**Hand-over note: standard-size steering servo for 1/10 model cars**

I visited a maker of radio-control components that sells to car makers and hobby shops. It wants its own standard-size digital steering servo, mid-priced: cost matters, but drivers will pay for firm, quick steering. It will build 50,000 a year on its own lines and test every unit, so nothing may need hand fitting.

**Performance at 7.4 V**
- 0.94 N m at stall, which is 4.8 kg of link pull on a 20 mm horn. A jammed wheel may stall it for a few seconds.
- 60° in 0.12 s, unloaded.
- 0.2 N m held for minutes.
- Normal steering is 60° each way; the furthest setting must reach at least 80° each way.
- Free play at the horn no more than 1.5°.

**What it must fit**
- A 41 x 21 mm opening in a 3 mm chassis plate, with 31 mm of free depth below the mounting face. The lead leaves at one end, near the bottom, and must go through the same opening.
- Four rubber grommets for 4.5 mm holes, on a 49.5 x 10 mm pattern.
- Output axis upright, 10 mm from the middle of that pattern toward the lead end.
- Standard 25-tooth horns for a 6 mm spline, held by an M3 screw.
- No more than 60 mm long over everything, and 18 mm high above the mounting face.
- At most 50 g without the lead.

**Supply and signal**
- 4.8 to 7.4 V from the receiver, through a keyed three-way plug at 2.54 mm pitch, rated 3 A.
- 1 to 2 ms pulses or a serial bus on the third contact.

**Use and service**
- Dusty tracks and damp air. It needn't survive water.
- The customer's service desk replaces worn drive parts and wants to do so without soldering.

Processes and suppliers are open.

## Design

## What the steering asks of the output

A 4.8 kg pull is 47 N, and 47 N x 20 mm = 0.94 N m. The link pulls sideways, so the shaft carries bending as well as torque. Speed means 500°/s, or 83 rpm.

The opening leaves a body of 40 x 20 mm with 0.5 mm of play a side. With moulded walls of about 1.2 mm, gears get some 17.5 mm of width. That figure decides most of the layout.

## Fitting a 225:1 train into 17.5 mm

A brushed motor 17 mm across and 17 mm long fits the width. It runs at 19,500 rpm unloaded and stalls at 6.1 mN m and 2 A, so the train must reduce by about 225.

| Choice | Taken | Alternative | Why it loses |
|---|---|---|---|
| Meshes | Four: 10:50, 12:48, 12:48, 11:31 | Three | With 2.82 in the last mesh, the others need 8.9 each: 89 teeth x 0.3 = 27 mm across |
| Axes | Three in line; gears 1 and 3 share a pin, gear 2 stands over the motor | One axis per gear | Centres alone add up to 37.8 mm, before the end gears' radii |
| Motor | Brushed can | Brushless | Three-phase drive and rotor sensing cost more; a brushed motor of lower resistance should reach the torque warm too |
| Output gear | Aluminium 7075-T6 | Steel | About 1.2 cm³ of metal, so 6 g more, which takes most of the 7 g left under the mass limit |
| Case | Three pieces, with a deck between gears and electrics | Two shells round an inner carrier | A 17 mm motor and two 1.25 mm walls leave 0.5 mm of the width |

The output stands at x = 10, the centre pin at -0.8 and the motor at -9.8. Gear 2 is a bell over a moulded bridge. The bridge covers the motor pinion and carries gear 2's lower bush.

## Torque and speed from the motor

- Behind bridge and lead the motor draws 1.9 A and gives 5.8 mN m. At 94 % a mesh, 5.8 x 225 x 0.78 = 1.02 N m.
- 19,500 / 225.5 = 86.5 rpm, which is 519°/s, or 0.116 s per 60°.
- A fifth of the stall torque takes about 0.37 A; 0.37² x 3.7 ohm = 0.5 W in the winding.
- The board still needs a comparator that opens the bridge for a moment whenever the current reaches 1.9 A, even if the firmware hangs. Without it a motor of lower resistance would load the gears beyond 1.02 N m.

## The last mesh

At 0.94 N m the working radius of 7.97 mm gives 118 N along the pitch circle, or 129 N on the flank at 24°. Over 4.6 mm of face, steel on aluminium, the contact pressure is √(129/4.6 x 59,400 x 1.18/π) = 790 MPa. That is close to first yield of 7075, so both gears are shifted outward for thicker teeth and flatter flanks. Acetal would fail: 118/(4.6 x 0.5) = 51 MPa before the form factor, and more than twice that after it.

The centre pin takes this force and that of the third wheel. At the motor's full 1.02 N m, taken as point loads between the bushes, bending is about 475 N mm / 0.325 mm³ = 1,460 MPa. A soft pin would bend, so it is a hardened needle roller, 1.49 mm across. Gear 3 runs on it in a bronze liner.

## Bearings that hold the horn steady

Two ball bearings, 6 x 10 x 2.5 above and 5 x 9 x 2.5 below, stand 10.4 mm apart at their middles. With link and mesh forces added in the worst direction, the upper takes 76 + 38 = 114 N and the lower 29 + 91 = 120 N. Their static ratings must be confirmed above this.

Each is a light press in the nylon and a 0.01 mm slip fit on the gear, so assembly forces don't cross the balls. Damp eases the upper seat and tightens the lower journal, so they start 0.04 and 0.02 mm tight on average. At the edge of the moulding tolerance both can be slack, so it must be narrowed.

## Knowing the angle and stopping in time

A 220° potentiometer sits under the output. An acetal coupler turns it and has play lengthwise, so side loads along its pocket don't reach the wiper. Travel is 90° each way. A hardened pin on the output wheel meets braced ribs at 100°, before the track ends. At a 6 mm radius it presses with 1.02/0.006 = 170 N, so each rib has a hollow that beds the pin.

## Pieces and processes at 50,000 a year

| Piece | Material | Process | What it asks of the shape |
|---|---|---|---|
| Top cover, middle case, bottom cover | PA6-GF30 | Injection moulding | 0.5° draft on the tall walls, which are about 1.2 mm thick |
| First wheel, coupler | Acetal | Injection moulding | Flat pieces; the coupler has a flat for its gate |
| Motor pinion, first pinion | Brass | Turned, hobbed | Reamed bores |
| Second wheel | Brass | Turned, broached, hobbed | Bell open from below |
| Second and third pinions | 16MnCr5 | Turned, hobbed, case-hardened, ground | Plain round faces for grinding |
| Third wheel | 42CrMo4 | Turned, broached, hobbed, hardened, seat ground | A round seat ahead of the grooves |
| Pinion liner | Phosphor bronze | Turned, reamed | Plain tube |
| Output gear | 7075-T6 | Turned, milled, hobbed, broached, anodised | Groove below the spline for the broach's chips |
| Pin bush, four | Brass | Turned, knurled, reamed | Flange and lead-in |
| Cable sleeve | TPE | Injection moulding | Passage tapers for its slide |
| Board | FR4 | Etched, placed, soldered | Notches for the screws |

In gears 1 to 3 the pinion's teeth run on into the wheel and drive it like a spline.

Motor, potentiometer, ball bearings, pins, screws and the lead with its plug are bought.

## Wiring without loose wires

The board lies on the motor's end cap. Motor tags and potentiometer leads pass straight into it. Black, red and white cores enter through the sleeve, and a rib squeezes the 1.1 mm cores into a 0.8 mm gap, which takes a pull off the solder. No wire crosses a moving joint.

## Building and opening it

1. Press the bushes into the deck. With the case upside down, screw in the potentiometer, glue in the motor, then fit and solder the board with its lead.
2. Turn it up. Slide gear 1 under the bridge and drop in the centre pin.
3. Fit lower bearing, coupler, output gear, gear 2 and gear 3; grease.
4. Fit the top cover with its bushes and bearing, then sleeve and bottom cover. Four screws from below clamp all three case pieces.

For service the same screws free the top cover. The gears lift out and the soldered parts stay put, though the bottom cover also comes loose.

## Check against the brief

| Target | Verdict |
|---|---|
| 0.94 N m stalled | Not shown cold: 1.02 N m rests on an assumed 94 % a mesh, which must be measured; missed once the winding is more than about 20 K warmer. It needs a motor of the same free speed but lower resistance, worked out for a hot winding with the fuse named below in circuit; that motor will cost more, and its hot torque at the horn must be tested at the comparator's limit of 1.9 A |
| 0.12 s per 60° | To be tested; 0.116 s at the motor's free speed, and friction in the greased train and the start must fit into the 4 % left; the start must be worked out from the rotor's inertia, and if it takes more, the motor needs a higher free speed and the comparator a higher limit |
| 0.2 N m for minutes | To be tested; 0.5 W in the winding |
| Stalls of seconds | To be tested |
| 80° each way | Met, 90° |
| Free play 1.5° | To be tested; teeth give about 0.6°, and about 1.2° is estimated with average running play; the most that the tolerances allow is still to be worked out |
| 41 x 21 opening, 3 mm plate | Met; body 40 x 20. Tilted in sleeve first, the body needs √(40² + 7.5²) = 40.7 mm |
| Depth 31, height 18, length 60 mm | Met: 28, 16.1 and 54.5 mm |
| Grommets, axis, horn | Met: 4.5 mm holes on 49.5 x 10, axis at 10 mm, 25 teeth, M3 |
| 50 g | Met at 43 g; a part-by-part sum may come 2 to 3 g higher, so fuse, comparator and stronger motor must fit into the last 4 g |
| Plug, 3 A | Met stalled, 1.9 A; a reversal at full speed could briefly draw 3.8 A, and more with the stronger motor, so the missing comparator must act then too |
| 4.8 to 7.4 V, pulses or serial bus | To be tested; the board has a 3.3 V regulator and a controller, whose firmware is still to be written |
| Dust and damp | To be tested; seams have stepped lips, but the gap round the shaft is open and needs a seal, which isn't drawn yet |
| Service without soldering | Met; gears 1 to 3, the output gear and the ball bearings are replaced singly. The motor with its pinion and the potentiometer are soldered to the board, so the maker stocks the middle case with both, board and lead, ready soldered and flashed, as one spare; it is dearer than a motor alone, and the service desk must set neutral again through the white core |
| 50,000 a year, no hand fitting | Processes suit it; bearing seats need the moulds trimmed to size and a narrower tolerance |
| Mid price | Not costed; parts and assembly must be priced before release |

The weak spots are the aluminium teeth and the bowing centre pin, which loads the upper ends of those teeth first. There is no clutch, so long stalls and hard kerb strikes reach them in full. The torque of such a strike and the pressure at the teeth's upper ends must be worked out before release; if the teeth yield, the output gear must be steel, and its extra mass saved elsewhere. There is no fuse either; the firmware must cut a long stall. Should it hang, 7.4 V x 1.9 A = 14 W stays in a closed nylon case and could start a fire, so the board needs a resettable fuse that passes a stall of seconds and opens on a longer one; its trip time must be tested at 4.8 V, where a stall draws less, as well as at 7.4 V. With 0.4 ohm of its own it would leave the present motor 1.02 x 3.85/4.25 = 0.92 N m even cold, so fuse and motor must be chosen together. This fuse, the comparator and the motor of lower resistance aren't in the model below yet; all three hold up its release.

design.py (build123d, millimetres) builds the pieces and their assembly, and ends with product, the parts list, where each made piece names the folder of its shop programs. Its other words: bodies: what moves as one, the first standing still; joins: how the copies of a body hold; joints: a tree, each at 0 in the pose drawn; stops: copies that meet at the end of a range; couples: gears, screws, belts and cables; cables: drawn only; order: each copy with the way it comes from, and how far; show: about six seconds of the product at work; yearly: how many are made in a year; spec: the ratings, loads, sizes and flows of such a product; drives: what moves each axis; tools: tool points with their payload; tolerances: datums, sizes and fits that matter, by piece. Part 1 of 2:

FILE: design.py
"""Standard-size digital steering servo: 0.94 N m and 0.12 s per 60 degrees at 7.4 V."""
import math

from build123d import *


# ---- Case. Its three mouldings share one frame: z = 0 under the bottom cover, the lead at +x.
LENGTH, WIDTH, HEIGHT = 40, 20, 38.1
CORNER_R = 1.5
LOWER_SEAM, UPPER_SEAM = 4.7, 24.7
WALL = 1.2
DRAFT = 0.5  # degrees
LEAD_IN = 0.3  # chamfer at the mouth of a seat
SEAM_PLAY = 0.05  # a side, between a lip and its rebate
ROOM_CORNER_R, ROOM_EDGE_R = 0.6, 0.3

# Case screws
SCREW_X = 17.6
SCREW_INSET = LENGTH / 2 - SCREW_X
SCREW_Y = WIDTH / 2 - SCREW_INSET
SCREW_HEAD_D, SCREW_HEAD_H = 3.2, 1.15
SCREW_D, SCREW_L, SCREW_PITCH, SCREW_THREAD_L = 1.8, 30, 0.8, 8
SCREW_CROSS = 1.9, 0.45, 0.8  # span, width and depth of the cross recess
SCREW_CLEAR_D, SCREW_PILOT_D, SCREW_TIP_ROOM = 2.1, 1.5, 0.7
SCREW_PLACES = [(x, y) for x in (-SCREW_X, SCREW_X) for y in (-SCREW_Y, SCREW_Y)]

# Top cover
SHOULDER_Z = 37.4
SHOULDER_X = -1.5, 15.8  # the level stretch
SHOULDER_SLOPES = 13, 29  # degrees, toward the motor end and the lead end
SHOULDER_R, SHOULDER_BEND_R = 0.5, 2
PAD_W = 17.4
PAD_X = -14.2, 17.3  # ends of the roof pads, at the top
PAD_LEANS = 26, 30  # degrees from upright
PAD_FOOT_Z, PAD_DRAFT, PAD_CORNER_R, PAD_EDGE_R = 33, 2, 0.6, 0.25
GROOVE_W = 1.2  # between the two pads, over the centre pin
GROOVE_BRIDGE_W = 4.4
LABEL_RIM, LABEL_DEPTH = 1.1, 0.1  # glossy label seat on the motor-end pad
BOSS_FOOT_D, BOSS_TOP_D, BOSS_Z = 13.8, 11.2, 39.8
RING_D, RING_Z = 10, 40.1
SHAFT_HOLE_D = 6.3
TAB_SPAN, TAB_Z, TAB_T, TAB_CORNER_R, TAB_EDGE_R, TAB_ROOT_R = 54.5, 28, 2.6, 0.8, 0.2, 0.3
TAB_W = 18
MOUNT_X, MOUNT_Y, MOUNT_D, MOUNT_SLOT_W = 49.5, 10, 4.5, 2.6  # standard servo pattern for rubber grommets
TAB_RIB_SPAN, TAB_RIB_H = 49.5, 0.9
TAB_RIB_W = 1.8
COVER_PILLAR_R = 1.8
STOP_RIB_T, STOP_RIB_Z, STOP_BRACE_L = 1.5, 33.05, 3.1
CRADLE_DEPTH, CRADLE_PLAY = 0.3, 0.03  # the hollow in a stop rib that beds the pin

# Middle case
PANEL_L, PANEL_DEPTH = 36.5, 0.15  # glossy side panel
DECK_Z, DECK_T = 25.3, 1.6
WELL_D, WELL_Z, WELL_PAD_L = 16, 23.7, 11  # dish in the deck, in which gear 1 nests
LIP_H, LIP_INSET = 0.7, 0.7
CASE_WALL, CASE_PILLAR_R = 1.25, 2  # at the lower rim
RIB_T = 1
PARTITION_Z, MOTOR_PLAY = 12, 0.15  # wall of the motor pocket
COLLAR_D, PILOT_PLAY = 7.6, 0.05  # round the bosses of motor and potentiometer
PEG_D, PEG_L, PEG_X, PEG_BOSS_D = 1.5, 1, -5.5, 2.6  # clocks the motor by the hole in its face
LEDGE_X, LEDGE_Y, END_LEDGE_X = (1.5, 13), 7.7, 15.6  # ribs over the board's edges
HOOD_D, HOOD_OPEN_X, HOOD_CEILING_Z, HOOD_T = 7, 1, 27.5, 1  # bridge over the motor pinion
HOOD_POST_D, HOOD_POST_Z = 4.8, 29.9
JOURNAL_SHOULDER_D, JOURNAL_BORE_D = 5.8, 3.5  # carries the lower bearing
POT_POST_D, POT_HOLE_TOP_Z = 3.8, 22.8

# Bottom cover
END_ROUND_R, SIDE_ROUND_R = 2, 1.6
RECESS, RECESS_DEPTH, RECESS_R = 4.4, 1.2, 2  # for the screw heads
PINCH_X, PINCH_GAP = 14.3, 0.8  # rib that clamps the lead against the board

# ---- Gear train: (module, teeth, profile shift, the gear's share of the backlash). Four spur meshes, 225 : 1.
PRESSURE_ANGLE, SHIFT, BACKLASH = 20, 0.4, 0.015
# Each mesh has room for the scatter of its moulded seats; the acetal wheel is made smaller still, as its pinion spreads it
WHEEL_SHIFT, ACETAL_SHIFT, WHEEL_BACKLASH, LAST_BACKLASH = -0.45, -0.5, 0.04, 0.025
MOTOR_PINION, FIRST_WHEEL = (0.3, 10, SHIFT, BACKLASH), (0.3, 50, ACETAL_SHIFT, WHEEL_BACKLASH)
FIRST_PINION, SECOND_WHEEL = (0.3, 12, SHIFT, BACKLASH), (0.3, 48, WHEEL_SHIFT, WHEEL_BACKLASH)
SECOND_PINION, THIRD_WHEEL = (0.3, 12, SHIFT, BACKLASH), (0.3, 48, WHEEL_SHIFT, WHEEL_BACKLASH)
# Both gears of the last mesh are shifted outward, and work at 24 degrees: the aluminium teeth are thick and their flanks flat
THIRD_PINION, OUTPUT_WHEEL, OUTPUT_CENTRES = (0.5, 11, SHIFT, LAST_BACKLASH), (0.5, 31, 0.26, LAST_BACKLASH), 10.8
OUTPUT_X = 10
CENTRE_X = OUTPUT_X - OUTPUT_CENTRES
MOTOR_X = CENTRE_X - FIRST_WHEEL[0] * (FIRST_WHEEL[1] + MOTOR_PINION[1]) / 2
TRAVEL, STOP_ANGLE = 90, 100  # degrees from neutral to the furthest command and to each stop
EDGE = 0.1  # chamfer on turned edges

BORE_D = 1.5  # H7, reamed in the bushes and in gears 1 and 3
PIN_D, CENTRE_PIN_L, PIN_END_ROOM = 1.49, 14.8, 0.25  # needle roller
PIVOT_D, PIVOT_L, PIVOT_CHAMFER = 1.48, 1.5, 0.15  # ground ends of the second pinion, which turn in the bushes
END_FLOAT, GEAR_GAP = 0.3, 0.3  # of the gears on each axis, and between overlapping faces once that float is taken up
BUSH_D, BUSH_L, BUSH_FLANGE_D, BUSH_FLANGE_T, BUSH_BOSS_D = 3, 1.3, 4, 0.3, 5.4  # brass pin seat
# Interference on the diameter
NYLON_PRESS, ACETAL_PRESS = 0.03, 0.1
STUB_PRESS, PIN_PRESS = 0.02, 0.02  # in metal: stub teeth, smooth pins
SEAT_PRESS, JOURNAL_PRESS = 0.04, 0.02  # ball bearings in the nylon, which swells: the upper seat eases, the lower journal tightens
RING_SLIP = 0.01  # each ball bearing is a slip fit on the output gear
PIN_HOLE_D = 1.6  # room for the centre pin's end behind its bush
LINER_SEAT_D, GLUE_GAP = 3, 0.03  # ground bore of the third pinion, for its bronze liner; the wheel's grip closes it by 0.01
LINER_D = LINER_SEAT_D - GLUE_GAP

# A pinion's teeth are turned down to a stub, which is pressed into grooves in its wheel:
# (stub diameter, pilot hole, groove width)
SMALL_STUB, LARGE_STUB = (3.9, 3.2, 0.56), (5.8, 5, 1)
# In gear 3 both pieces are hard: the press fit is on a ground step at the stub's root, and the grooves only drive
STEP_D, STEP_L, STEP_SEAT_L, GROOVE_PLAY = 6.2, 0.9, 1.1, 0.1
STEP_SEAT_D = STEP_D - STUB_PRESS
MOTOR_PINION_Z, MOTOR_PINION_L = 23.6, 2
FIRST_STUB_L, FIRST_WHEEL_T = 1.3, 1.2
SECOND_STUB_L, SECOND_WHEEL_T = 1.4, 1.5
THIRD_PINION_L, THIRD_STUB_L, THIRD_WHEEL_T = 7.3, 2.2, 2
BELL_D, BELL_BORE_D, BELL_TOP_T = 9.4, 7.8, 1.3
# The gears stand at the lower end of their float
FIRST_Z = WELL_Z + BUSH_FLANGE_T
SECOND_Z = HOOD_POST_Z + BUSH_FLANGE_T
SECOND_WHEEL_Z = FIRST_Z + FIRST_STUB_L + END_FLOAT + GEAR_GAP
THIRD_Z = SECOND_WHEEL_Z + SECOND_WHEEL_T + END_FLOAT + GEAR_GAP
THIRD_TOP_Z = THIRD_Z + THIRD_PINION_L
FIRST_PINION_L, SECOND_PINION_L = THIRD_Z - FIRST_Z, THIRD_TOP_Z - SECOND_Z
BELL_H = SECOND_Z + SECOND_STUB_L - SECOND_WHEEL_Z
UPPER_BUSH_Z = THIRD_TOP_Z + END_FLOAT + BUSH_FLANGE_T
PIN_Z = UPPER_BUSH_Z + BUSH_L - PIN_END_ROOM - CENTRE_PIN_L

# Output gear and its ball bearings: (bore, outside, width)
UPPER_BEARING, UPPER_BEARING_Z = (6, 10, 2.5), 36.4  # MR106
OUTPUT_FLOAT = 0.15  # under the upper bearing, so that the case screws can't clamp the balls
LOWER_BEARING, OUTPUT_Z = (5, 9, 2.5), 26  # MR95
RING_T, RING_GAP, RELIEF = 0.55, 0.05, 0.25  # a bearing's rings, and the room beside the one that a shoulder must miss
TIP_Z, TIP_CHAMFER = 44.1, (0.45, 0.9)
SPLINE_TEETH, SPLINE_D, SPLINE_ROOT_D, SPLINE_L = 25, 5.95, 5.45, 4.2  # 25-tooth servo spline for a 6 mm horn
SPLINE_LAND = 0.11  # at tip and root of the straight flanks, which stand at 90 degrees
RUNOUT_D, RUNOUT_L = 5.3, 0.9  # groove under the spline, where the broach's chips break off
HORN_THREAD_D, HORN_THREAD_PITCH, HORN_THREAD_L, HORN_DRILL_L = 3, 0.5, 6, 7.5  # M3 horn screw
HORN_R = 20  # where the steering link acts
OUTPUT_HUB_D, OUTPUT_HUB_L, OUTPUT_WHEEL_T, OUTPUT_NECK_D = 11.4, 1.9, 4.7, 6.5
OUTPUT_SEAT_D, OUTPUT_RECESS_D = UPPER_BEARING[0] - RING_SLIP, LOWER_BEARING[1] + RING_SLIP
BEARING_SEAT_D, JOURNAL_D = UPPER_BEARING[1] - SEAT_PRESS, LOWER_BEARING[0] + JOURNAL_PRESS
OUTPUT_L, OUTPUT_NECK_Z = TIP_Z - OUTPUT_Z, UPPER_BEARING_Z - OUTPUT_FLOAT - OUTPUT_Z
KEY_L, KEY_W, KEY_DEPTH = 7, 4, 1.8  # pocket for the sensor coupler
KEY_Z = LOWER_BEARING[2] + RELIEF
STOP_PIN_D, STOP_PIN_L, STOP_PIN_R, STOP_PIN_DEPTH = 1.5, 5, 6, 2.6  # ISO 8734
STOP_HOLE_D = STOP_PIN_D - PIN_PRESS
COUPLER_T, COUPLER_END_PLAY, COUPLER_SIDE_PLAY = 1.4, 0.4, 0.03
GATE_ROOM = 0.6  # for the gate's vestige, between a flat on the coupler and the pocket's end
GATE_FLAT_Y = KEY_L / 2 - GATE_ROOM

# ---- Electrics
BOARD_X, BOARD_W, BOARD_T, BOARD_Z = (-18.3, 17.5), 16.8, 0.8, 3.7
BOARD_NOTCH_R, BOARD_CORNER_R = 2.3, 0.6
REST_X = (MOTOR_X, *LEDGE_X)  # posts under the board
BOARD_PLAY = 0.15  # to the ribs above and the posts below; the board lies on the motor's end cap
MOTOR_D, MOTOR_L, MOTOR_CAP_L, MOTOR_EDGE_R = 17, 17, 2, 0.8
MOTOR_Z = BOARD_Z + BOARD_T + MOTOR_L  # its front face
MOTOR_BOSS_D, MOTOR_BOSS_H, MOTOR_REAR_D, MOTOR_SHAFT_D = 5, 1.4, 4, 1.5
MOTOR_HOLE_D, MOTOR_HOLE_DEPTH = 1.6, 1.3  # the one locating hole in its front face
MOTOR_TAG, MOTOR_TAG_Y, TAG_HOLE_D = (1.2, 0.3), 6, 1.5
TAIL = 0.6  # of a soldered lead under the board
POT_Z, POT_D, POT_H, POT_BUSH_D, POT_BUSH_H = 17, 10.6, 4.5, 5, 3
POT_SHAFT_D, POT_FLATS = 3, 2
POT_EAR_X, POT_EAR_Y, POT_EAR_D, POT_EAR_T = -5.5, 4.6, 3.8, 0.8
POT_EARS = [(POT_EAR_X, -POT_EAR_Y), (POT_EAR_X, POT_EAR_Y)]
POT_PIN, POT_PIN_Y, POT_PIN_PITCH, POT_HOLE_D = (0.6, 0.3), 5.9, 2.5, 1
POT_SCREW_D, POT_SCREW_L, POT_SCREW_HEAD, POT_PILOT_D = 1.7, 6, (3.2, 1.4), 1.4

# Lead, sleeve and plug
CORE_D, LEAD_Z = 1.1, 2.6
FLANGE_T, FLANGE_H, FLANGE_R = 1.4, 3.8, 0.4
SLEEVE_L, NOSE_H, NOSE_R = 6.6, (2.8, 2), 0.5
FLANGE_W, NOSE_W = 7, (6, 4.8)
NECK_W, KEEPER_T = 5.2, 1  # the neck sits in the case notch, the keeper behind it
LEAD_GRIP = 0.15  # the sleeve's tip is this much tighter than the cores
NECK_H = 2 * (LOWER_SEAM - LIP_H - LEAD_Z)
LEAD_PAD_X, LEAD_PAD_PITCH, LEAD_HOLE_D = 10.5, 2.2, 0.9
PLUG_X = 48
PLUG, PLUG_PITCH, PLUG_KEY = (14, 7.9, 2.7), 2.54, (9, 0.8, 0.8)  # three-way J servo plug
PLUG_MOUTH, PLUG_WINDOW = (1, 6), (3, 1.5, 0.4)

UP = Align.CENTER, Align.CENTER, Align.MIN
DOWN = Align.CENTER, Align.CENTER, Align.MAX


def tan(degrees):
    return math.tan(math.radians(degrees))


def level(z):
    return Plane.XY.offset(z)


def drafted(outline, height, angle=DRAFT):
    """An extrusion of a level outline whose sides lean in as they leave it."""
    with BuildPart() as prism:
        extrude(outline, height)
        draft(prism.faces().filter_by(Plane.XY, reverse=True), level(outline.vertices()[0].Z), math.copysign(angle, height))
    return prism.part


def round_edges(part, d, z):
    """The circular edges of that diameter at that height."""
    return [e for e in part.edges().filter_by(GeomType.CIRCLE) if abs(2 * e.radius - d) < 0.12 and abs(e.arc_center.Z - z) < 1e-4]


def tip_d(gear):
    module, teeth, shift, _ = gear
    return module * (teeth + 2 + 2 * shift)


def meshed(wheel, wheel_turn, pinion, toward):
    """The pinion's angle when it meshes with the wheel; it lies that way from the wheel."""
    return (toward + 180 + (180 - (wheel_turn - toward) * wheel[1]) / pinion[1]) % (360 / pinion[1])


def gear_outline(gear, z=0):
    """Involute teeth, 2.25 modules deep, the first one on +x."""
    module, teeth, shift, backlash = gear
    pitch_r, tip_r = module * teeth / 2, tip_d(gear) / 2
    root_r, base_r = tip_r - 2.25 * module, pitch_r * math.cos(math.radians(PRESSURE_ANGLE))
    thickness = module * (math.pi / 2 + 2 * shift * tan(PRESSURE_ANGLE)) - backlash

    def involute(r):
        angle = math.acos(min(base_r / r, 1))
        return math.tan(angle) - angle

    def flank(r, tooth, side):
        angle = 2 * math.pi * tooth / teeth + side * (thickness / 2 / pitch_r + involute(pitch_r) - involute(r))
        return r * math.cos(angle), r * math.sin(angle)

    foot_r = max(root_r, base_r)
    radii = [foot_r, (foot_r + tip_r) / 2, tip_r]
    with BuildSketch(level(z)) as outline:
        with BuildLine():
            for tooth in range(teeth):
                for side in (-1, 1):
                    ThreePointArc(*[flank(r, tooth, side) for r in radii])
                    if foot_r > root_r:
                        Line(flank(root_r, tooth, side), flank(foot_r, tooth, side))
                RadiusArc(flank(tip_r, tooth, -1), flank(tip_r, tooth, 1), -tip_r)
                RadiusArc(flank(root_r, tooth, 1), flank(root_r, tooth + 1, -1), -root_r)
        make_face()
    return outline.sketch


def stub_socket(stub, teeth, grip=STUB_PRESS):
    """The grooved hole in a wheel; the stub's tips are that much tight in it."""
    stub_d, pilot_d, groove_w = stub
    with BuildSketch() as socket:
        with PolarLocations(stub_d / 2 + EDGE, teeth):
            Rectangle(stub_d - pilot_d, groove_w, align=(Align.MAX, Align.CENTER))
        Circle((stub_d - grip) / 2, mode=Mode.INTERSECT)
        Circle(pilot_d / 2)
    return socket.sketch


def spline_corners():
    """The serration's corners, with a groove on +x."""
    pitch, corners = 2 * math.pi / SPLINE_TEETH, []
    for tooth in range(SPLINE_TEETH):
        for d, middle in ((SPLINE_ROOT_D, tooth * pitch), (SPLINE_D, (tooth + 0.5) * pitch)):
            corners += [(d / 2 * math.cos(a), d / 2 * math.sin(a)) for a in (middle - SPLINE_LAND / d, middle + SPLINE_LAND / d)]
    return corners


def half_section(points):
    """A turned outline from (diameter, z) points, to revolve about z."""
    with BuildSketch(Plane.XZ) as section:
        Polygon(*[(d / 2, z) for d, z in points], align=None)
    return section.sketch


def case_outline(z, inset=0):
    with BuildSketch(level(z)) as outline:
        RectangleRounded(LENGTH - 2 * inset, WIDTH - 2 * inset, CORNER_R - inset)
    return outline.sketch


def room_outline(z, inset, pillar_r):
    """The plan inside the walls, less the four screw pillars."""
    with BuildSketch(level(z)) as outline:
        Rectangle(LENGTH - 2 * inset, WIDTH - 2 * inset)
        with GridLocations(LENGTH, WIDTH, 2, 2):
            RectangleRounded(2 * (SCREW_INSET + pillar_r), 2 * (SCREW_INSET + pillar_r), pillar_r, mode=Mode.SUBTRACT)
        on_walls = [v for v in outline.vertices() if abs(v.X) > LENGTH / 2 - inset - 1e-6 or abs(v.Y) > WIDTH / 2 - inset - 1e-6]
        fillet(on_walls, ROOM_CORNER_R)
    return outline.sketch


def roof_outline(ends, slopes, top, inset=0):
    """A side outline that is level between its ends and falls away beyond them."""
    with BuildSketch(Plane.XZ) as outline:
        drop = top - LOWER_SEAM
        Polygon((ends[0] - drop / tan(slopes[0]), LOWER_SEAM), (ends[1] + drop / tan(slopes[1]), LOWER_SEAM), (ends[1], top), (ends[0], top), align=None)
        if inset:
            offset(amount=-inset, kind=Kind.INTERSECTION)
    return outline.sketch


def roof_pads():
    grow = (HEIGHT - PAD_FOOT_Z) * tan(PAD_DRAFT)
    with BuildPart() as pads:
        with BuildSketch(level(PAD_FOOT_Z)):
            Rectangle(LENGTH - WALL, PAD_W + 2 * grow)
            with Locations((CENTRE_X, 0)):
                Rectangle(GROOVE_W - 2 * grow, WIDTH, mode=Mode.SUBTRACT)
        extrude(amount=HEIGHT - PAD_FOOT_Z, taper=PAD_DRAFT)
        extrude(roof_outline(PAD_X, [90 - lean for lean in PAD_LEANS], HEIGHT), WIDTH, both=True, mode=Mode.INTERSECT)
        fillet([e for e in pads.edges() if e.bounding_box().size.Z > 1 and e.bounding_box().max.Z > HEIGHT - 1e-4], PAD_CORNER_R)
        fillet(pads.edges().group_by(Axis.Z)[-1], PAD_EDGE_R)
    return pads.part


def mounting_tabs():
    with BuildPart() as tabs:
        with BuildSketch(level(TAB_Z)):
            RectangleRounded(TAB_SPAN, TAB_W, TAB_CORNER_R)
            with GridLocations(MOUNT_X, MOUNT_Y, 2, 2):
                Circle(MOUNT_D / 2, mode=Mode.SUBTRACT)
            with GridLocations(TAB_SPAN, MOUNT_Y, 2, 2):
                Rectangle(TAB_SPAN - MOUNT_X, MOUNT_SLOT_W, mode=Mode.SUBTRACT)
        extrude(amount=TAB_T, taper=DRAFT)
        fillet(tabs.edges().group_by(Axis.Z)[-1], TAB_EDGE_R)
        with BuildSketch(level(TAB_Z + TAB_T)):
            SlotOverall(TAB_RIB_SPAN, TAB_RIB_W)
        extrude(amount=TAB_RIB_H, taper=PAD_DRAFT)
        fillet(tabs.edges().group_by(Axis.Z)[-1], TAB_EDGE_R)
    return tabs.part


def stop_ribs():
    """Two ribs that cradle the stop pin, each braced from behind; the upper bearing passes between them."""
    stop = Location((OUTPUT_X, 0), STOP_ANGLE)
    with BuildPart() as ribs:
        with BuildSketch(level(STOP_RIB_Z)):
            with Locations(stop * Pos(STOP_PIN_R, STOP_PIN_D / 2 - CRADLE_DEPTH)):
                Rectangle(WIDTH / 2, STOP_RIB_T, align=(Align.CENTER, Align.MIN))
                Rectangle(STOP_RIB_T, STOP_BRACE_L, align=(Align.CENTER, Align.MIN))
        extrude(amount=HEIGHT - STOP_RIB_Z, taper=-DRAFT)
        with BuildSketch(level(STOP_RIB_Z)):
            with Locations(stop * Pos(STOP_PIN_R, -CRADLE_PLAY)):
                Circle(STOP_PIN_D / 2 + CRADLE_PLAY)
            with Locations(stop):
                Circle(UPPER_BEARING[1] / 2 + EDGE)
        extrude(amount=HEIGHT - STOP_RIB_Z, taper=DRAFT, mode=Mode.SUBTRACT)
        mirror(about=Plane.XZ)
    return ribs.part


def gear_room():
    """The hollow of the top cover, with its seats and pilot holes."""
    with BuildPart() as room:
        add(drafted(room_outline(UPPER_SEAM, WALL, COVER_PILLAR_R), HEIGHT - UPPER_SEAM))
        extrude(roof_outline(SHOULDER_X, SHOULDER_SLOPES, SHOULDER_Z, WALL), WIDTH, both=True, mode=Mode.INTERSECT)
        # hollow under the motor-end pad
        with BuildPart():
            with BuildSketch(level(STOP_RIB_Z - WALL)):
                with Locations((CENTRE_X - GROOVE_W / 2 - WALL, 0)):
                    Rectangle(LENGTH / 2, PAD_W - 2 * WALL, align=(Align.MAX, Align.CENTER))
            extrude(amount=HEIGHT - STOP_RIB_Z, taper=DRAFT)
            extrude(roof_outline(PAD_X, [90 - lean for lean in PAD_LEANS], HEIGHT, WALL), WIDTH, both=True, mode=Mode.INTERSECT)
        # bosses and seats for the two pin bushes
        with BuildSketch(level(UPPER_BUSH_Z)):
            with Locations((CENTRE_X, 0), (MOTOR_X, 0)):
                Circle(BUSH_BOSS_D / 2)
        extrude(amount=HEIGHT - UPPER_BUSH_Z, mode=Mode.SUBTRACT)
        with Locations((CENTRE_X, 0, UPPER_BUSH_Z), (MOTOR_X, 0, UPPER_BUSH_Z)):
            Cylinder((BUSH_D - NYLON_PRESS) / 2, BUSH_L, align=UP)
            Cone(BUSH_D / 2 + 2 * EDGE, (BUSH_D - NYLON_PRESS) / 2, LEAD_IN, align=UP)
        add(stop_ribs(), mode=Mode.SUBTRACT)
        # seat of the upper bearing: the shoulder touches the outer ring only
        _, outside, width = UPPER_BEARING
        seat_top = UPPER_BEARING_Z + width
        with Locations((OUTPUT_X, 0, SHOULDER_Z - WALL)):
            Cone(outside / 2 + 2 * EDGE, BEARING_SEAT_D / 2, LEAD_IN, align=UP)
            Cylinder(BEARING_SEAT_D / 2, seat_top - SHOULDER_Z + WALL, align=UP)
        with Locations((OUTPUT_X, 0, seat_top)):
            Cylinder(outside / 2 - RING_T, RELIEF, align=UP)
            Cylinder(SHAFT_HOLE_D / 2, RING_Z - seat_top, align=UP)
        # pilot holes for the case screws
        with BuildSketch(level(UPPER_SEAM)):
            with Locations(*SCREW_PLACES):
                Circle(SCREW_PILOT_D / 2)
        extrude(amount=RECESS_DEPTH + SCREW_L + SCREW_TIP_ROOM - UPPER_SEAM, taper=DRAFT)
        with Locations(*[(x, y, UPPER_SEAM) for x, y in SCREW_PLACES]):
            Cone(SCREW_CLEAR_D / 2, SCREW_PILOT_D / 2 - EDGE, SCREW_PITCH, align=UP)
    return room.part


def make_top_cover():
    with BuildPart() as cover:
        # the mould parts under the tabs, so the walls lean in from there both ways
        add(drafted(case_outline(TAB_Z), HEIGHT - TAB_Z))
        extrude(roof_outline(SHOULDER_X, SHOULDER_SLOPES, SHOULDER_Z), WIDTH, both=True, mode=Mode.INTERSECT)
        fillet(cover.edges().filter_by(Axis.Y).group_by(Axis.Z)[-1], SHOULDER_BEND_R)
        rim = [e for e in cover.edges() if e.bounding_box().min.Z > TAB_Z + WALL and (abs(e.center().Y) > WALL or abs(e.center().X) > SCREW_X)]
        fillet(rim, SHOULDER_R)
        add(drafted(case_outline(TAB_Z), UPPER_SEAM - TAB_Z))
        add(roof_pads())
        with Locations((CENTRE_X, 0, HEIGHT)):
            Box(2 * GROOVE_W, GROOVE_BRIDGE_W, WALL, align=DOWN)
        label_x = PAD_X[0] + LABEL_RIM, CENTRE_X - GROOVE_W / 2 - LABEL_RIM
        with BuildSketch(level(HEIGHT)):
            with Locations((sum(label_x) / 2, 0)):
                RectangleRounded(label_x[1] - label_x[0], PAD_W - 2 * LABEL_RIM, PAD_CORNER_R)
        extrude(amount=-LABEL_DEPTH, mode=Mode.SUBTRACT)
        with Locations((OUTPUT_X, 0, HEIGHT)):
            Cone(BOSS_FOOT_D / 2, BOSS_TOP_D / 2, BOSS_Z - HEIGHT, align=UP)
            Cylinder(RING_D / 2, RING_Z - HEIGHT, align=UP)
        fillet(round_edges(cover, BOSS_TOP_D, BOSS_Z), PAD_EDGE_R)
        add(mounting_tabs())
        under_tabs = cover.edges().filter_by(Axis.Y).filter_by_position(Axis.Z, TAB_Z - EDGE, TAB_Z + EDGE)
        fillet([e for e in under_tabs if abs(e.center().X) < LENGTH / 2 + EDGE], TAB_ROOT_R)
        add(gear_room(), mode=Mode.SUBTRACT)
    return cover.part


def motor_room():
    """The hollow of the middle case, under the deck."""
    rim_z, ceiling_z = LOWER_SEAM - LIP_H, DECK_Z - DECK_T
    with BuildPart() as room:
        add(drafted(room_outline(rim_z, CASE_WALL, CASE_PILLAR_R), ceiling_z - rim_z))
        fillet(room.edges().group_by(Axis.Z)[-1], ROOM_EDGE_R)
        # underside of the dish
        with BuildSketch(level(WELL_Z - WALL)):
            with Locations((CENTRE_X, 0)):
                Circle(WELL_D / 2 + WALL)
                Rectangle(WELL_PAD_L, WIDTH)
        extrude(amount=ceiling_z - WELL_Z + WALL, mode=Mode.SUBTRACT)
        # wall of the motor pocket
        with BuildSketch(level(ceiling_z)):
            with Locations((MOTOR_X + MOTOR_D / 2 + MOTOR_PLAY / 3, 0)):
                Rectangle(WALL, WIDTH, align=(Align.MIN, Align.CENTER))
        extrude(amount=PARTITION_Z - ceiling_z, taper=DRAFT, mode=Mode.SUBTRACT)
        # the motor's seat with its peg, and the boss under the centre pin
        with BuildSketch(level(MOTOR_Z)):
            with Locations((MOTOR_X, 0)):
                Circle(COLLAR_D / 2)
                Rectangle(LENGTH / 2, RIB_T, align=(Align.MAX, Align.CENTER))
            with Locations((MOTOR_X + PEG_X, 0)):
                Circle(PEG_BOSS_D / 2)
            with Locations((CENTRE_X, 0)):
                Circle(BUSH_BOSS_D / 2)
        extrude(amount=ceiling_z - MOTOR_Z, mode=Mode.SUBTRACT)
        with Locations((MOTOR_X + PEG_X, 0, MOTOR_Z)):
            Cylinder(PEG_D / 2, PEG_L, align=DOWN, mode=Mode.SUBTRACT)
        chamfer(round_edges(room, PEG_D, MOTOR_Z - PEG_L), LEAD_IN)
        # the potentiometer's seat and screw posts
        with BuildSketch(level(ceiling_z)):
            with Locations((OUTPUT_X, 0)):
                Circle(COLLAR_D / 2)
                with Locations(*POT_EARS):
                    Circle(POT_POST_D / 2)
        extrude(amount=POT_Z - ceiling_z, taper=DRAFT, mode=Mode.SUBTRACT)
        # ledges for the board; the one on the end wall backs it where the lead is clamped
        with BuildSketch(level(ceiling_z)):
            with Locations(*[(x, 0) for x in LEDGE_X]):
                with GridLocations(0, WIDTH, 1, 2):
                    Rectangle(WALL, WIDTH - 2 * LEDGE_Y + LEAD_IN)
            with Locations((END_LEDGE_X, 0)):
                Rectangle(LENGTH / 2 - END_LEDGE_X, WALL, align=(Align.MIN, Align.CENTER))
        extrude(amount=BOARD_Z + BOARD_T + BOARD_PLAY - ceiling_z, taper=DRAFT, mode=Mode.SUBTRACT)
        # pilot for the motor's boss, which runs on into the bridge
        with BuildSketch(level(MOTOR_Z)):
            with Locations((MOTOR_X, 0)):
                Circle((MOTOR_BOSS_D + PILOT_PLAY) / 2)
        extrude(amount=HOOD_CEILING_Z - MOTOR_Z, taper=DRAFT)
        # pilot for the potentiometer's bush, the way for its shaft, and its screw holes
        with BuildSketch(level(POT_Z)):
            with Locations((OUTPUT_X, 0)):
                Circle((POT_BUSH_D + 2 * PILOT_PLAY) / 2)
        extrude(amount=WELL_Z - WALL - POT_Z, taper=DRAFT)
        with BuildSketch(level(WELL_Z - WALL)):
            with Locations((OUTPUT_X, 0)):
                Circle(JOURNAL_BORE_D / 2)
        extrude(amount=OUTPUT_Z + LOWER_BEARING[2] - WELL_Z + WALL, taper=DRAFT)
        with BuildSketch(level(POT_Z)):
            with Locations(*[(OUTPUT_X + x, y) for x, y in POT_EARS]):
                Circle(POT_PILOT_D / 2)
        extrude(amount=POT_HOLE_TOP_Z - POT_Z, taper=DRAFT)
        for x, z, d in ((MOTOR_X, MOTOR_Z, MOTOR_BOSS_D), (OUTPUT_X, POT_Z, POT_BUSH_D)):
            with Locations((x, 0, z)):
                Cone(d / 2 + LEAD_IN, d / 2 - EDGE, LEAD_IN + EDGE, align=UP)
        with Locations(*[(OUTPUT_X + x, y, POT_Z) for x, y in POT_EARS]):
            Cone(POT_SCREW_D / 2 + EDGE, POT_PILOT_D / 2 - EDGE, LEAD_IN + EDGE, align=UP)
    return room.part


def screw_ways(end_z):
    """The half of each screw hole in the middle case that is cored from that end."""
    waist_z = (LOWER_SEAM - LIP_H + UPPER_SEAM) / 2
    flare = abs(end_z - waist_z) * tan(DRAFT)
    with BuildPart() as ways:
        with BuildSketch(level(end_z)):
            with Locations(*SCREW_PLACES):
                Circle(SCREW_CLEAR_D / 2 + flare)
        extrude(amount=waist_z - end_z, taper=DRAFT)
    return ways.part


def gear_well():
    """The dish for gear 1, squared off along the bridge's open side."""
    with BuildPart() as well:
        with BuildSketch(level(WELL_Z)):
            with Locations((CENTRE_X, 0)):
                Circle(WELL_D / 2)
            with Locations((MOTOR_X + HOOD_OPEN_X, 0)):
                Rectangle(HOOD_D, HOOD_D, align=(Align.MIN, Align.CENTER))
        extrude(amount=DECK_Z - WELL_Z)
    return well.part


def pin_seats():
    """For the two lower bushes: in the dish, and in the post on the bridge."""
    with BuildPart() as seats:
        with Locations((CENTRE_X, 0, WELL_Z), (MOTOR_X, 0, HOOD_POST_Z)):
            Cylinder((BUSH_D - NYLON_PRESS) / 2, BUSH_L, align=DOWN)
            Cone((BUSH_D - NYLON_PRESS) / 2, BUSH_D / 2 + EDGE, LEAD_IN, align=DOWN)
        with Locations((CENTRE_X, 0, PIN_Z)):
            Cylinder(PIN_HOLE_D / 2, WELL_Z - PIN_Z, align=UP)
    return seats.part


def make_middle_case():
    height = UPPER_SEAM - LOWER_SEAM
    with BuildPart() as case:
        with BuildSketch(level(UPPER_SEAM)):
            RectangleRounded(LENGTH, WIDTH, CORNER_R)
            with GridLocations(0, WIDTH, 1, 2):
                Rectangle(PANEL_L, 2 * PANEL_DEPTH, mode=Mode.SUBTRACT)
        extrude(amount=-height, taper=DRAFT)
        # lip into the bottom cover; the deck is the spigot for the top cover
        extrude(case_outline(LOWER_SEAM, LIP_INSET), -LIP_H)
        extrude(room_outline(UPPER_SEAM, WALL + SEAM_PLAY, COVER_PILLAR_R + SEAM_PLAY), DECK_Z - UPPER_SEAM)
        chamfer(case.edges().group_by(Axis.Z)[-1], LEAD_IN)
        chamfer(case.edges().group_by(Axis.Z)[0], 2 * EDGE)
        add(gear_well(), mode=Mode.SUBTRACT)
        # bridge over the motor pinion, open toward gear 1, with the post that carries gear 2
        with BuildSketch(level(DECK_Z)):
            with Locations((MOTOR_X, 0)):
                Circle(HOOD_D / 2)
            with Locations((MOTOR_X + HOOD_OPEN_X, 0)):
                Rectangle(HOOD_D, HOOD_D, align=(Align.MIN, Align.CENTER), mode=Mode.SUBTRACT)
        extrude(amount=HOOD_CEILING_Z + HOOD_T - DECK_Z, taper=DRAFT)
        with BuildSketch(level(HOOD_CEILING_Z)):
            with Locations((MOTOR_X, 0)):
                Circle(HOOD_POST_D / 2)
        extrude(amount=HOOD_POST_Z - HOOD_CEILING_Z, taper=DRAFT)
        # journal of the lower bearing
        bore, _, width = LOWER_BEARING
        with Locations((OUTPUT_X, 0, WELL_Z)):
            Cylinder(JOURNAL_SHOULDER_D / 2, OUTPUT_Z - WELL_Z, align=UP)
            Cylinder(JOURNAL_D / 2, OUTPUT_Z + width - WELL_Z, align=UP)
        chamfer(round_edges(case, bore, OUTPUT_Z + width), LEAD_IN)
        add(motor_room(), mode=Mode.SUBTRACT)
        add(screw_ways(LOWER_SEAM - LIP_H), mode=Mode.SUBTRACT)
        add(screw_ways(UPPER_SEAM), mode=Mode.SUBTRACT)
        add(pin_seats(), mode=Mode.SUBTRACT)
    return case.part


def board_room():
    """The hollow of the bottom cover, with the rebate, the screw holes and the notch for the sleeve."""
    rebate_z = LOWER_SEAM - LIP_H
    with BuildPart() as room:
        with BuildSketch(level(WALL)):
            RectangleRounded(LENGTH - 2 * CASE_WALL, WIDTH - 2 * CASE_WALL, ROOM_CORNER_R)
        extrude(amount=rebate_z - WALL)
        fillet(room.edges().group_by(Axis.Z)[0], ROOM_EDGE_R)
        with Locations((LENGTH / 2 - CASE_WALL, 0, WALL)):
            Box(2 * KEEPER_T, FLANGE_W + 2 * EDGE, rebate_z - WALL, align=(Align.MAX, Align.CENTER, Align.MIN))
        # floors over the corner recesses, and the pillars on them
        for reach, top in ((RECESS + RIB_T, RECESS_DEPTH + WALL), (SCREW_INSET + CASE_PILLAR_R, rebate_z)):
            with BuildSketch(level(WALL)):
                with GridLocations(LENGTH, WIDTH, 2, 2):
                    RectangleRounded(2 * reach, 2 * reach, reach - SCREW_INSET)
            extrude(amount=top - WALL, mode=Mode.SUBTRACT)
        extrude(case_outline(rebate_z, LIP_INSET - SEAM_PLAY), LIP_H)
        # posts under the board
        with BuildSketch(level(WALL)):
            with Locations(*[(x, 0) for x in REST_X]):
                with GridLocations(0, WIDTH, 1, 2):
                    Rectangle(RIB_T, WIDTH - 2 * LEDGE_Y)
        extrude(amount=BOARD_Z - BOARD_PLAY - WALL, mode=Mode.SUBTRACT)
        # rib that clamps the lead, and takes a pull off its solder
        with BuildPart(mode=Mode.SUBTRACT) as rib:
            with Locations((PINCH_X, 0, WALL)):
                Box(WALL, NECK_W, BOARD_Z - PINCH_GAP - WALL, align=UP)
            fillet(rib.edges().group_by(Axis.Z)[-1].filter_by(Axis.Y), ROOM_EDGE_R)
        with Locations(*[(x, y, RECESS_DEPTH) for x, y in SCREW_PLACES]):
            Cylinder(SCREW_CLEAR_D / 2, rebate_z - RECESS_DEPTH, align=UP)
        with Locations((LENGTH / 2, 0, LEAD_Z - NECK_H / 2)):
            Box(2 * CASE_WALL + 2 * ROOM_CORNER_R, NECK_W, LOWER_SEAM - LEAD_Z + NECK_H / 2, align=UP)
    return room.part


def make_bottom_cover():
    with BuildPart() as cover:
        add(drafted(case_outline(LOWER_SEAM), -LOWER_SEAM))
        # the lower edges are rounded, more at the ends than along the sides
        for plane, span, radius in ((Plane.XZ, LENGTH, END_ROUND_R), (Plane.YZ, WIDTH, SIDE_ROUND_R)):
            with BuildSketch(plane) as side:
                Rectangle(span, 2 * LOWER_SEAM, align=(Align.CENTER, Align.MIN))
                fillet(side.vertices().group_by(Axis.Y)[0], radius)
            extrude(amount=LENGTH, both=True, mode=Mode.INTERSECT)
        with BuildSketch():
            with GridLocations(LENGTH, WIDTH, 2, 2):
                RectangleRounded(2 * RECESS, 2 * RECESS, RECESS_R)
        extrude(amount=RECESS_DEPTH, mode=Mode.SUBTRACT)
        add(board_room(), mode=Mode.SUBTRACT)
    return cover.part


def pinion_blank(gear, length, stub_d=None, stub_l=0, step_d=None):
    """The turned outline of a pinion from z = 0 up, as (diameter, z); the stub is at the lower end."""
    d = tip_d(gear)
    root = [(stub_d, stub_l - STEP_L - 2 * EDGE), (step_d, stub_l - STEP_L), (step_d, stub_l)] if step_d else [(stub_d, stub_l)]
    foot = [(stub_d - 4 * EDGE, 0), (stub_d, 2 * EDGE), *root, (d, stub_l)] if stub_l else [(d - 2 * EDGE, 0), (d, EDGE)]
    return [*foot, (d, length - EDGE), (d - 2 * EDGE, length)]


def pinion(gear, length, bore_d=None, stub_d=None, stub_l=0, step_d=None):
    with BuildPart() as part:
        extrude(gear_outline(gear), length)
        blank = [(d + 0.002, z) for d, z in pinion_blank(gear, length, stub_d, stub_l, step_d)]
        revolve(half_section([(0, 0), *blank, (0, length)]), Axis.Z, mode=Mode.INTERSECT)
        if bore_d:
            Cylinder(bore_d / 2, length, align=UP, mode=Mode.SUBTRACT)
    return part.part


def make_motor_pinion():
    return pinion(MOTOR_PINION, MOTOR_PINION_L, MOTOR_SHAFT_D - PIN_PRESS)


def make_first_pinion():
    with BuildPart() as part:
        add(pinion(FIRST_PINION, FIRST_PINION_L, BORE_D, SMALL_STUB[0], FIRST_STUB_L))
        chamfer(round_edges(part, BORE_D, FIRST_PINION_L), LEAD_IN)
    return part.part


def make_second_pinion():
    """In one piece with its two pivots, so that gear 2 is carried from both ends."""
    with BuildPart() as part:
        add(pinion(SECOND_PINION, SECOND_PINION_L, None, SMALL_STUB[0], SECOND_STUB_L))
        with Locations((0, 0, -PIVOT_L)):
            Cylinder(PIVOT_D / 2, SECOND_PINION_L + 2 * PIVOT_L, align=UP)
        chamfer(round_edges(part, PIVOT_D, -PIVOT_L) + round_edges(part, PIVOT_D, SECOND_PINION_L + PIVOT_L), PIVOT_CHAMFER)
    return part.part


def make_third_pinion():
    return pinion(THIRD_PINION, THIRD_PINION_L, LINER_SEAT_D, LARGE_STUB[0], THIRD_STUB_L, STEP_D)


def make_pinion_liner():
    """The bronze bearing in which gear 3 runs on the centre pin."""
    with BuildPart() as liner:
        Cylinder(LINER_D / 2, THIRD_PINION_L, align=UP)
        Hole(BORE_D / 2)
        chamfer(round_edges(liner, LINER_D, 0), 2 * EDGE)
        chamfer(round_edges(liner, BORE_D, 0), LEAD_IN)
    return liner.part


def make_first_wheel():
    with BuildPart() as wheel:
        extrude(gear_outline(FIRST_WHEEL), FIRST_WHEEL_T)
        extrude(stub_socket(SMALL_STUB, FIRST_PINION[1], ACETAL_PRESS), FIRST_WHEEL_T, mode=Mode.SUBTRACT)
    return wheel.part


def make_second_wheel():
    """A bell that stands over the motor pinion's bridge."""
    with BuildPart() as wheel:
        extrude(gear_outline(SECOND_WHEEL), SECOND_WHEEL_T)
        Cylinder(BELL_D / 2, BELL_H, align=UP)
        Cylinder(BELL_BORE_D / 2, BELL_H - BELL_TOP_T, align=UP, mode=Mode.SUBTRACT)
        chamfer(round_edges(wheel, BELL_D, BELL_H) + round_edges(wheel, BELL_BORE_D, 0), 2 * EDGE)
        extrude(stub_socket(SMALL_STUB, SECOND_PINION[1]), BELL_H, mode=Mode.SUBTRACT)
    return wheel.part


def make_third_wheel():
    with BuildPart() as wheel:
        extrude(gear_outline(THIRD_WHEEL), THIRD_WHEEL_T)
        extrude(stub_socket(LARGE_STUB, THIRD_PINION[1], -GROOVE_PLAY), THIRD_WHEEL_T, mode=Mode.SUBTRACT)
        Cylinder(STEP_SEAT_D / 2, STEP_SEAT_L, align=UP, mode=Mode.SUBTRACT)
        chamfer(round_edges(wheel, STEP_SEAT_D, 0), EDGE)
    return wheel.part


def make_output_gear():
    wheel_top, spline_z = OUTPUT_HUB_L + OUTPUT_WHEEL_T, OUTPUT_L - SPLINE_L
    with BuildPart() as gear:
        # spline with its chamfered tip
        with BuildSketch(level(spline_z)):
            Polygon(*spline_corners(), align=None)
        extrude(amount=SPLINE_L)
        radial, axial = TIP_CHAMFER
        tip = [(SPLINE_D + 2 * radial, OUTPUT_L - 2 * axial), (SPLINE_D + 2 * radial, OUTPUT_L), (SPLINE_D - 2 * radial, OUTPUT_L)]
        revolve(half_section(tip), Axis.Z, mode=Mode.SUBTRACT)
        # run-out groove, bearing seat, neck, wheel and hub
        Cylinder(RUNOUT_D / 2, spline_z, align=UP)
        Cylinder(OUTPUT_SEAT_D / 2, spline_z - RUNOUT_L, align=UP)
        Cylinder(OUTPUT_NECK_D / 2, OUTPUT_NECK_Z, align=UP)
        extrude(gear_outline(OUTPUT_WHEEL, OUTPUT_HUB_L), OUTPUT_WHEEL_T)
        Cylinder(OUTPUT_HUB_D / 2, OUTPUT_HUB_L, align=UP)
        # recess for the lower bearing: the shoulder touches the outer ring only
        _, outside, width = LOWER_BEARING
        Cylinder(OUTPUT_RECESS_D / 2, width, align=UP, mode=Mode.SUBTRACT)
        Cylinder(outside / 2 - RING_T, KEY_Z, align=UP, mode=Mode.SUBTRACT)
        chamfer(round_edges(gear, outside, 0) + round_edges(gear, OUTPUT_HUB_D, 0), LEAD_IN)
        with BuildSketch(level(KEY_Z)):
            SlotOverall(KEY_L, KEY_W, rotation=90)
        extrude(amount=KEY_DEPTH, mode=Mode.SUBTRACT)
        with Locations((STOP_PIN_R, 0, wheel_top)):
            Hole(STOP_HOLE_D / 2, STOP_PIN_DEPTH)
            Cone(STOP_HOLE_D / 2, STOP_HOLE_D / 2 + EDGE, EDGE, align=DOWN, mode=Mode.SUBTRACT)
        # thread for the horn screw
        with Locations((0, 0, OUTPUT_L)):
            Cylinder((HORN_THREAD_D - HORN_THREAD_PITCH) / 2, HORN_DRILL_L, align=DOWN, mode=Mode.SUBTRACT)
            Cylinder(HORN_THREAD_D / 2, HORN_THREAD_L, align=DOWN, mode=Mode.SUBTRACT)
            Cone(HORN_THREAD_D / 2, HORN_THREAD_D / 2 + EDGE, EDGE, align=DOWN, mode=Mode.SUBTRACT)
    return gear.part


def make_pin_bush():
    """The flange, with the pin's lead-in, stands on z = 0; the shank points down, and is knurled."""
    with BuildPart() as bush:
        Cylinder(BUSH_FLANGE_D / 2, BUSH_FLANGE_T, align=UP)
        Cylinder(BUSH_D / 2, BUSH_L, align=DOWN)
        chamfer(round_edges(bush, BUSH_D, -BUSH_L), 2 * EDGE)
        Hole(BORE_D / 2)
        chamfer(round_edges(bush, BORE_D, BUSH_FLANGE_T), LEAD_IN)
    return bush.part


def pot_shaft_outline(z, grip=0):
    with BuildSketch(level(z)) as outline:
        Circle((POT_SHAFT_D - grip) / 2)
        Rectangle(POT_FLATS - grip, POT_SHAFT_D, mode=Mode.INTERSECT)
    return outline.sketch


def make_coupler():
    """The potentiometer's flats spread it until it fills the width of the output gear's pocket; lengthwise it has play."""
    with BuildPart() as coupler:
        with BuildSketch():
            SlotOverall(KEY_L - COUPLER_END_PLAY, KEY_W - COUPLER_SIDE_PLAY, rotation=90)
            with Locations((0, GATE_FLAT_Y)):
                Rectangle(KEY_W, GATE_ROOM, align=(Align.CENTER, Align.MIN), mode=Mode.SUBTRACT)
        extrude(amount=COUPLER_T)
        chamfer(coupler.edges().group_by(Axis.Z)[-1], LEAD_IN)
        extrude(pot_shaft_outline(0, ACETAL_PRESS), COUPLER_T, mode=Mode.SUBTRACT)
    return coupler.part


def make_cable_sleeve():
    """The origin is where the lead leaves the case's end face."""
    with BuildPart() as sleeve:
        Box(FLANGE_T, FLANGE_W, FLANGE_H, align=(Align.MIN, Align.CENTER, Align.CENTER))
        fillet(sleeve.edges(), FLANGE_R)
        with BuildPart() as nose:
            for x, w, h in zip((FLANGE_T, SLEEVE_L), NOSE_W, NOSE_H):
                with BuildSketch(Plane.YZ.offset(x)):
                    RectangleRounded(w, h, NOSE_R)
            loft(ruled=True)
            fillet(nose.edges().group_by(Axis.X)[-1], NOSE_R / 2)
        Box(CASE_WALL, NECK_W, NECK_H, align=(Align.MAX, Align.CENTER, Align.CENTER))
        with Locations((-CASE_WALL, 0, 0)):
            Box(KEEPER_T, FLANGE_W, NECK_H, align=(Align.MAX, Align.CENTER, Align.CENTER))
        add(lead_way(), mode=Mode.SUBTRACT)
    return sleeve.part


def lead_way():
    """The passage through the sleeve; it narrows until it grips the three cores."""
    length = CASE_WALL + KEEPER_T + SLEEVE_L
    with BuildPart() as way:
        for x, flare in ((SLEEVE_L - length, 2 * length * tan(DRAFT)), (SLEEVE_L, 0)):
            with BuildSketch(Plane.YZ.offset(x)):
                SlotOverall(3 * CORE_D - LEAD_GRIP + flare, CORE_D - LEAD_GRIP + flare)
        loft(ruled=True)
    return way.part


MOTOR_TAGS = [(MOTOR_X, y) for y in (-MOTOR_TAG_Y, MOTOR_TAG_Y)]
POT_PADS = [(OUTPUT_X + k * POT_PIN_PITCH, POT_PIN_Y) for k in (-1, 0, 1)]
LEAD_PADS = [(LEAD_PAD_X, k * LEAD_PAD_PITCH) for k in (-1, 0, 1)]
REAR_HOLE_D = MOTOR_REAR_D + 2 * EDGE

def board_outline():
    with BuildSketch() as outline:
        with Locations((sum(BOARD_X) / 2, 0)):
            Rectangle(BOARD_X[1] - BOARD_X[0], BOARD_W)
        with GridLocations(LENGTH, WIDTH, 2, 2):
            RectangleRounded(2 * (SCREW_INSET + BOARD_NOTCH_R), 2 * (SCREW_INSET + BOARD_NOTCH_R), BOARD_NOTCH_R, mode=Mode.SUBTRACT)
        on_sides = [v for v in outline.vertices() if abs(v.Y) > BOARD_W / 2 - 1e-6 or min(abs(v.X - x) for x in BOARD_X) < 1e-6]
        fillet(on_sides, BOARD_CORNER_R)
        with Locations((MOTOR_X, 0)):
            Circle(REAR_HOLE_D / 2, mode=Mode.SUBTRACT)
    return outline.sketch


def make_board():
    with BuildPart() as board:
        extrude(board_outline(), BOARD_T)
        for places, d in ((MOTOR_TAGS, TAG_HOLE_D), (POT_PADS, POT_HOLE_D), (LEAD_PADS, LEAD_HOLE_D)):
            with Locations(*places):
                Hole(d / 2)
    return board.part


# ---- Bought parts

def make_motor_can():
    """The front face lies on z = 0."""
    with BuildPart() as can:
        Cylinder(MOTOR_D / 2, MOTOR_L - MOTOR_CAP_L, align=DOWN)
        fillet(round_edges(can, MOTOR_D, 0), MOTOR_EDGE_R)
        Cylinder(MOTOR_D / 2 - LEAD_IN, MOTOR_L, align=DOWN)
        Cylinder(MOTOR_BOSS_D / 2, MOTOR_BOSS_H, align=UP)
        chamfer(round_edges(can, MOTOR_BOSS_D, MOTOR_BOSS_H), LEAD_IN)
        with Locations((0, 0, -MOTOR_L)):
            Cylinder(MOTOR_REAR_D / 2, BOARD_T, align=DOWN)
            with GridLocations(0, 2 * MOTOR_TAG_Y, 1, 2):
                Box(*MOTOR_TAG, BOARD_T + TAIL, align=DOWN)
        Hole(MOTOR_SHAFT_D / 2 + 0.02)
        with Locations((PEG_X, 0, 0)):
            Hole(MOTOR_HOLE_D / 2, MOTOR_HOLE_DEPTH)
    return can.part


def make_motor_shaft():
    with BuildPart() as shaft:
        Cylinder(MOTOR_SHAFT_D / 2, MOTOR_PINION_Z + MOTOR_PINION_L - MOTOR_Z, align=UP)
        Cylinder(MOTOR_SHAFT_D / 2, MOTOR_L + BOARD_T, align=DOWN)
        chamfer(shaft.edges().filter_by(GeomType.CIRCLE), 2 * EDGE)
    return shaft.part


def make_pot_body():
    """The face that seats under the deck lies on z = 0."""
    with BuildPart() as pot:
        Cylinder(POT_D / 2, POT_H, align=DOWN)
        with BuildSketch():
            for ear in POT_EARS:
                SlotCenterPoint((ear[0] / 2, ear[1] / 2), ear, POT_EAR_D)
            with Locations(*POT_EARS):
                Circle(POT_SCREW_D / 2 + EDGE, mode=Mode.SUBTRACT)
        extrude(amount=-POT_EAR_T)
        Cylinder(POT_BUSH_D / 2, POT_BUSH_H, align=UP)
        with Locations((0, 0, POT_BUSH_H)):
            Cylinder(POT_SHAFT_D / 2 + 0.02, POT_BUSH_H + POT_H / 2, align=DOWN, mode=Mode.SUBTRACT)
        # three pointed leads, out of the side and down through the board
        with Locations(*[(x - OUTPUT_X, y, -POT_H / 2) for x, y in POT_PADS]):
            Box(*POT_PIN, POT_Z - POT_H / 2 - BOARD_Z + TAIL, align=DOWN)
            Box(POT_PIN[0], POT_PIN_Y / 2, POT_PIN[1], align=(Align.CENTER, Align.MAX, Align.MAX))
        chamfer(pot.edges().group_by(Axis.Z)[0].filter_by(Axis.Y), 2 * EDGE)
    return pot.part


def make_pot_shaft():
    shoulder_z = OUTPUT_Z + KEY_Z - POT_Z
    with BuildPart() as shaft:
        Cylinder(POT_SHAFT_D / 2, POT_H / 2, align=DOWN)
        Cylinder(POT_SHAFT_D / 2, shoulder_z, align=UP)
        extrude(pot_shaft_outline(shoulder_z), COUPLER_T)
        chamfer(shaft.edges().group_by(Axis.Z)[-1], 2 * EDGE)
    return shaft.part


def ring(bore, outside, width):
    with BuildPart() as part:
        Cylinder(outside / 2, width, align=UP)
        Hole(bore / 2)
        chamfer(part.edges().filter_by(GeomType.CIRCLE), EDGE)
    return part.part


def make_inner_ring(bearing):
    bore, _, width = bearing
    return ring(bore, bore + 2 * RING_T, width)


def make_outer_ring(bearing):
    """With the balls and their cage."""
    bore, outside, width = bearing
    return ring(bore + 2 * (RING_T + RING_GAP), outside, width)


def make_pin(d, length):
    with BuildPart() as pin:
        Cylinder(d / 2, length, align=UP)
        chamfer(pin.edges().filter_by(GeomType.CIRCLE), d / 10)
    return pin.part


def make_screw(d, length, head_d, head_h):
    """Pan head with a cross recess; it bears on z = 0 and the shank points down."""
    span, width, depth = SCREW_CROSS
    with BuildPart() as screw:
        Cylinder(head_d / 2, head_h, align=UP)
        fillet(round_edges(screw, head_d, head_h), 0.75 * head_h)
        Cylinder(d / 2, length, align=DOWN)
        chamfer(round_edges(screw, d, -length), LEAD_IN)
        with BuildSketch(level(head_h)):
            Rectangle(span, width)
            Rectangle(width, span)
        extrude(amount=-depth, taper=10, mode=Mode.SUBTRACT)
    return screw.part


def make_plug():
    """It lies on z = 0; the lead enters at x = 0."""
    length, width, height = PLUG
    with BuildPart() as plug:
        Box(*PLUG, align=(Align.MIN, Align.CENTER, Align.MIN))
        with Locations((length, width / 2, height)):
            Box(*PLUG_KEY, align=(Align.MAX, Align.MIN, Align.MAX))
        with BuildSketch(Plane.YZ.offset(length)):
            with Locations((0, height / 2)):
                with GridLocations(PLUG_PITCH, 0, 3, 1):
                    Rectangle(PLUG_MOUTH[0], PLUG_MOUTH[0])
        extrude(amount=-PLUG_MOUTH[1], mode=Mode.SUBTRACT)
        with Locations((length / 2, 0, height)):
            with GridLocations(0, PLUG_PITCH, 1, 3):
                Box(*PLUG_WINDOW, align=DOWN, mode=Mode.SUBTRACT)
    return plug.part


if __name__ == "__main__":
    bush = make_pin_bush()
    case_screw = make_screw(SCREW_D, SCREW_L, SCREW_HEAD_D, SCREW_HEAD_H)
    pot_screw = make_screw(POT_SCREW_D, POT_SCREW_L, *POT_SCREW_HEAD)
    OVER = 180, 0, 0
    second_turn = meshed(THIRD_WHEEL, 0, SECOND_PINION, 180)
    first_turn = meshed(SECOND_WHEEL, second_turn, FIRST_PINION, 0)
    motor_turn = meshed(FIRST_WHEEL, first_turn, MOTOR_PINION, 180)
    assembly = Compound(children=[
        Location() * make_middle_case(),  # Middle case-1
        Location() * make_top_cover(),  # Top cover-1
        Location() * make_bottom_cover(),  # Bottom cover-1
        *[Location((x, y, RECESS_DEPTH), OVER) * case_screw for x, y in SCREW_PLACES],  # Case screw
        Location((CENTRE_X, 0, WELL_Z)) * bush,  # Pin bush-1
        Location((CENTRE_X, 0, UPPER_BUSH_Z), OVER) * bush,  # Pin bush-2
        Location((MOTOR_X, 0, UPPER_BUSH_Z), OVER) * bush,  # Pin bush-3
        Location((MOTOR_X, 0, HOOD_POST_Z)) * bush,  # Pin bush-4
        Location((CENTRE_X, 0, PIN_Z)) * make_pin(PIN_D, CENTRE_PIN_L),  # Centre pin-1
        Location((MOTOR_X, 0, MOTOR_Z)) * make_motor_can(),  # Motor-1
        Location((MOTOR_X, 0, MOTOR_Z)) * make_motor_shaft(),  # Motor shaft-1
        Location((MOTOR_X, 0, MOTOR_PINION_Z), motor_turn) * make_motor_pinion(),  # Motor pinion-1
        Location((CENTRE_X, 0, FIRST_Z), first_turn) * make_first_pinion(),  # First pinion-1
        Location((CENTRE_X, 0, FIRST_Z + FIRST_STUB_L - FIRST_WHEEL_T), first_turn) * make_first_wheel(),  # First wheel-1
        Location((MOTOR_X, 0, SECOND_Z), second_turn) * make_second_pinion(),  # Second pinion-1
        Location((MOTOR_X, 0, SECOND_WHEEL_Z), second_turn) * make_second_wheel(),  # Second wheel-1
        Location((CENTRE_X, 0, THIRD_TOP_Z), OVER) * make_third_pinion(),  # Third pinion-1
        Location((CENTRE_X, 0, THIRD_Z)) * make_pinion_liner(),  # Pinion liner-1
        Location((CENTRE_X, 0, THIRD_TOP_Z - THIRD_STUB_L)) * make_third_wheel(),  # Third wheel-1
        Location((OUTPUT_X, 0, OUTPUT_Z)) * make_output_gear(),  # Output gear-1
        Location((OUTPUT_X + STOP_PIN_R, 0, OUTPUT_Z + OUTPUT_HUB_L + OUTPUT_WHEEL_T - STOP_PIN_DEPTH)) * make_pin(STOP_PIN_D, STOP_PIN_L),  # Stop pin-1
        Location((OUTPUT_X, 0, UPPER_BEARING_Z)) * make_inner_ring(UPPER_BEARING),  # Upper bearing inner-1
        Location((OUTPUT_X, 0, UPPER_BEARING_Z)) * make_outer_ring(UPPER_BEARING),  # Upper bearing outer-1
        Location((OUTPUT_X, 0, OUTPUT_Z)) * make_inner_ring(LOWER_BEARING),  # Lower bearing inner-1
        Location((OUTPUT_X, 0, OUTPUT_Z)) * make_outer_ring(LOWER_BEARING),  # Lower bearing outer-1
        Location((OUTPUT_X, 0, POT_Z)) * make_pot_body(),  # Potentiometer-1
        Location((OUTPUT_X, 0, POT_Z)) * make_pot_shaft(),  # Potentiometer shaft-1
        *[Location((OUTPUT_X + x, y, POT_Z - POT_EAR_T), OVER) * pot_screw for x, y in POT_EARS],  # Potentiometer screw
        Location((OUTPUT_X, 0, OUTPUT_Z + KEY_Z)) * make_coupler(),  # Coupler-1
        Location((0, 0, BOARD_Z)) * make_board(),  # Board-1
        Location((LENGTH / 2, 0, LEAD_Z)) * make_cable_sleeve(),  # Cable sleeve-1
        Location((PLUG_X, 0, 0)) * make_plug(),  # Plug-1
    ])
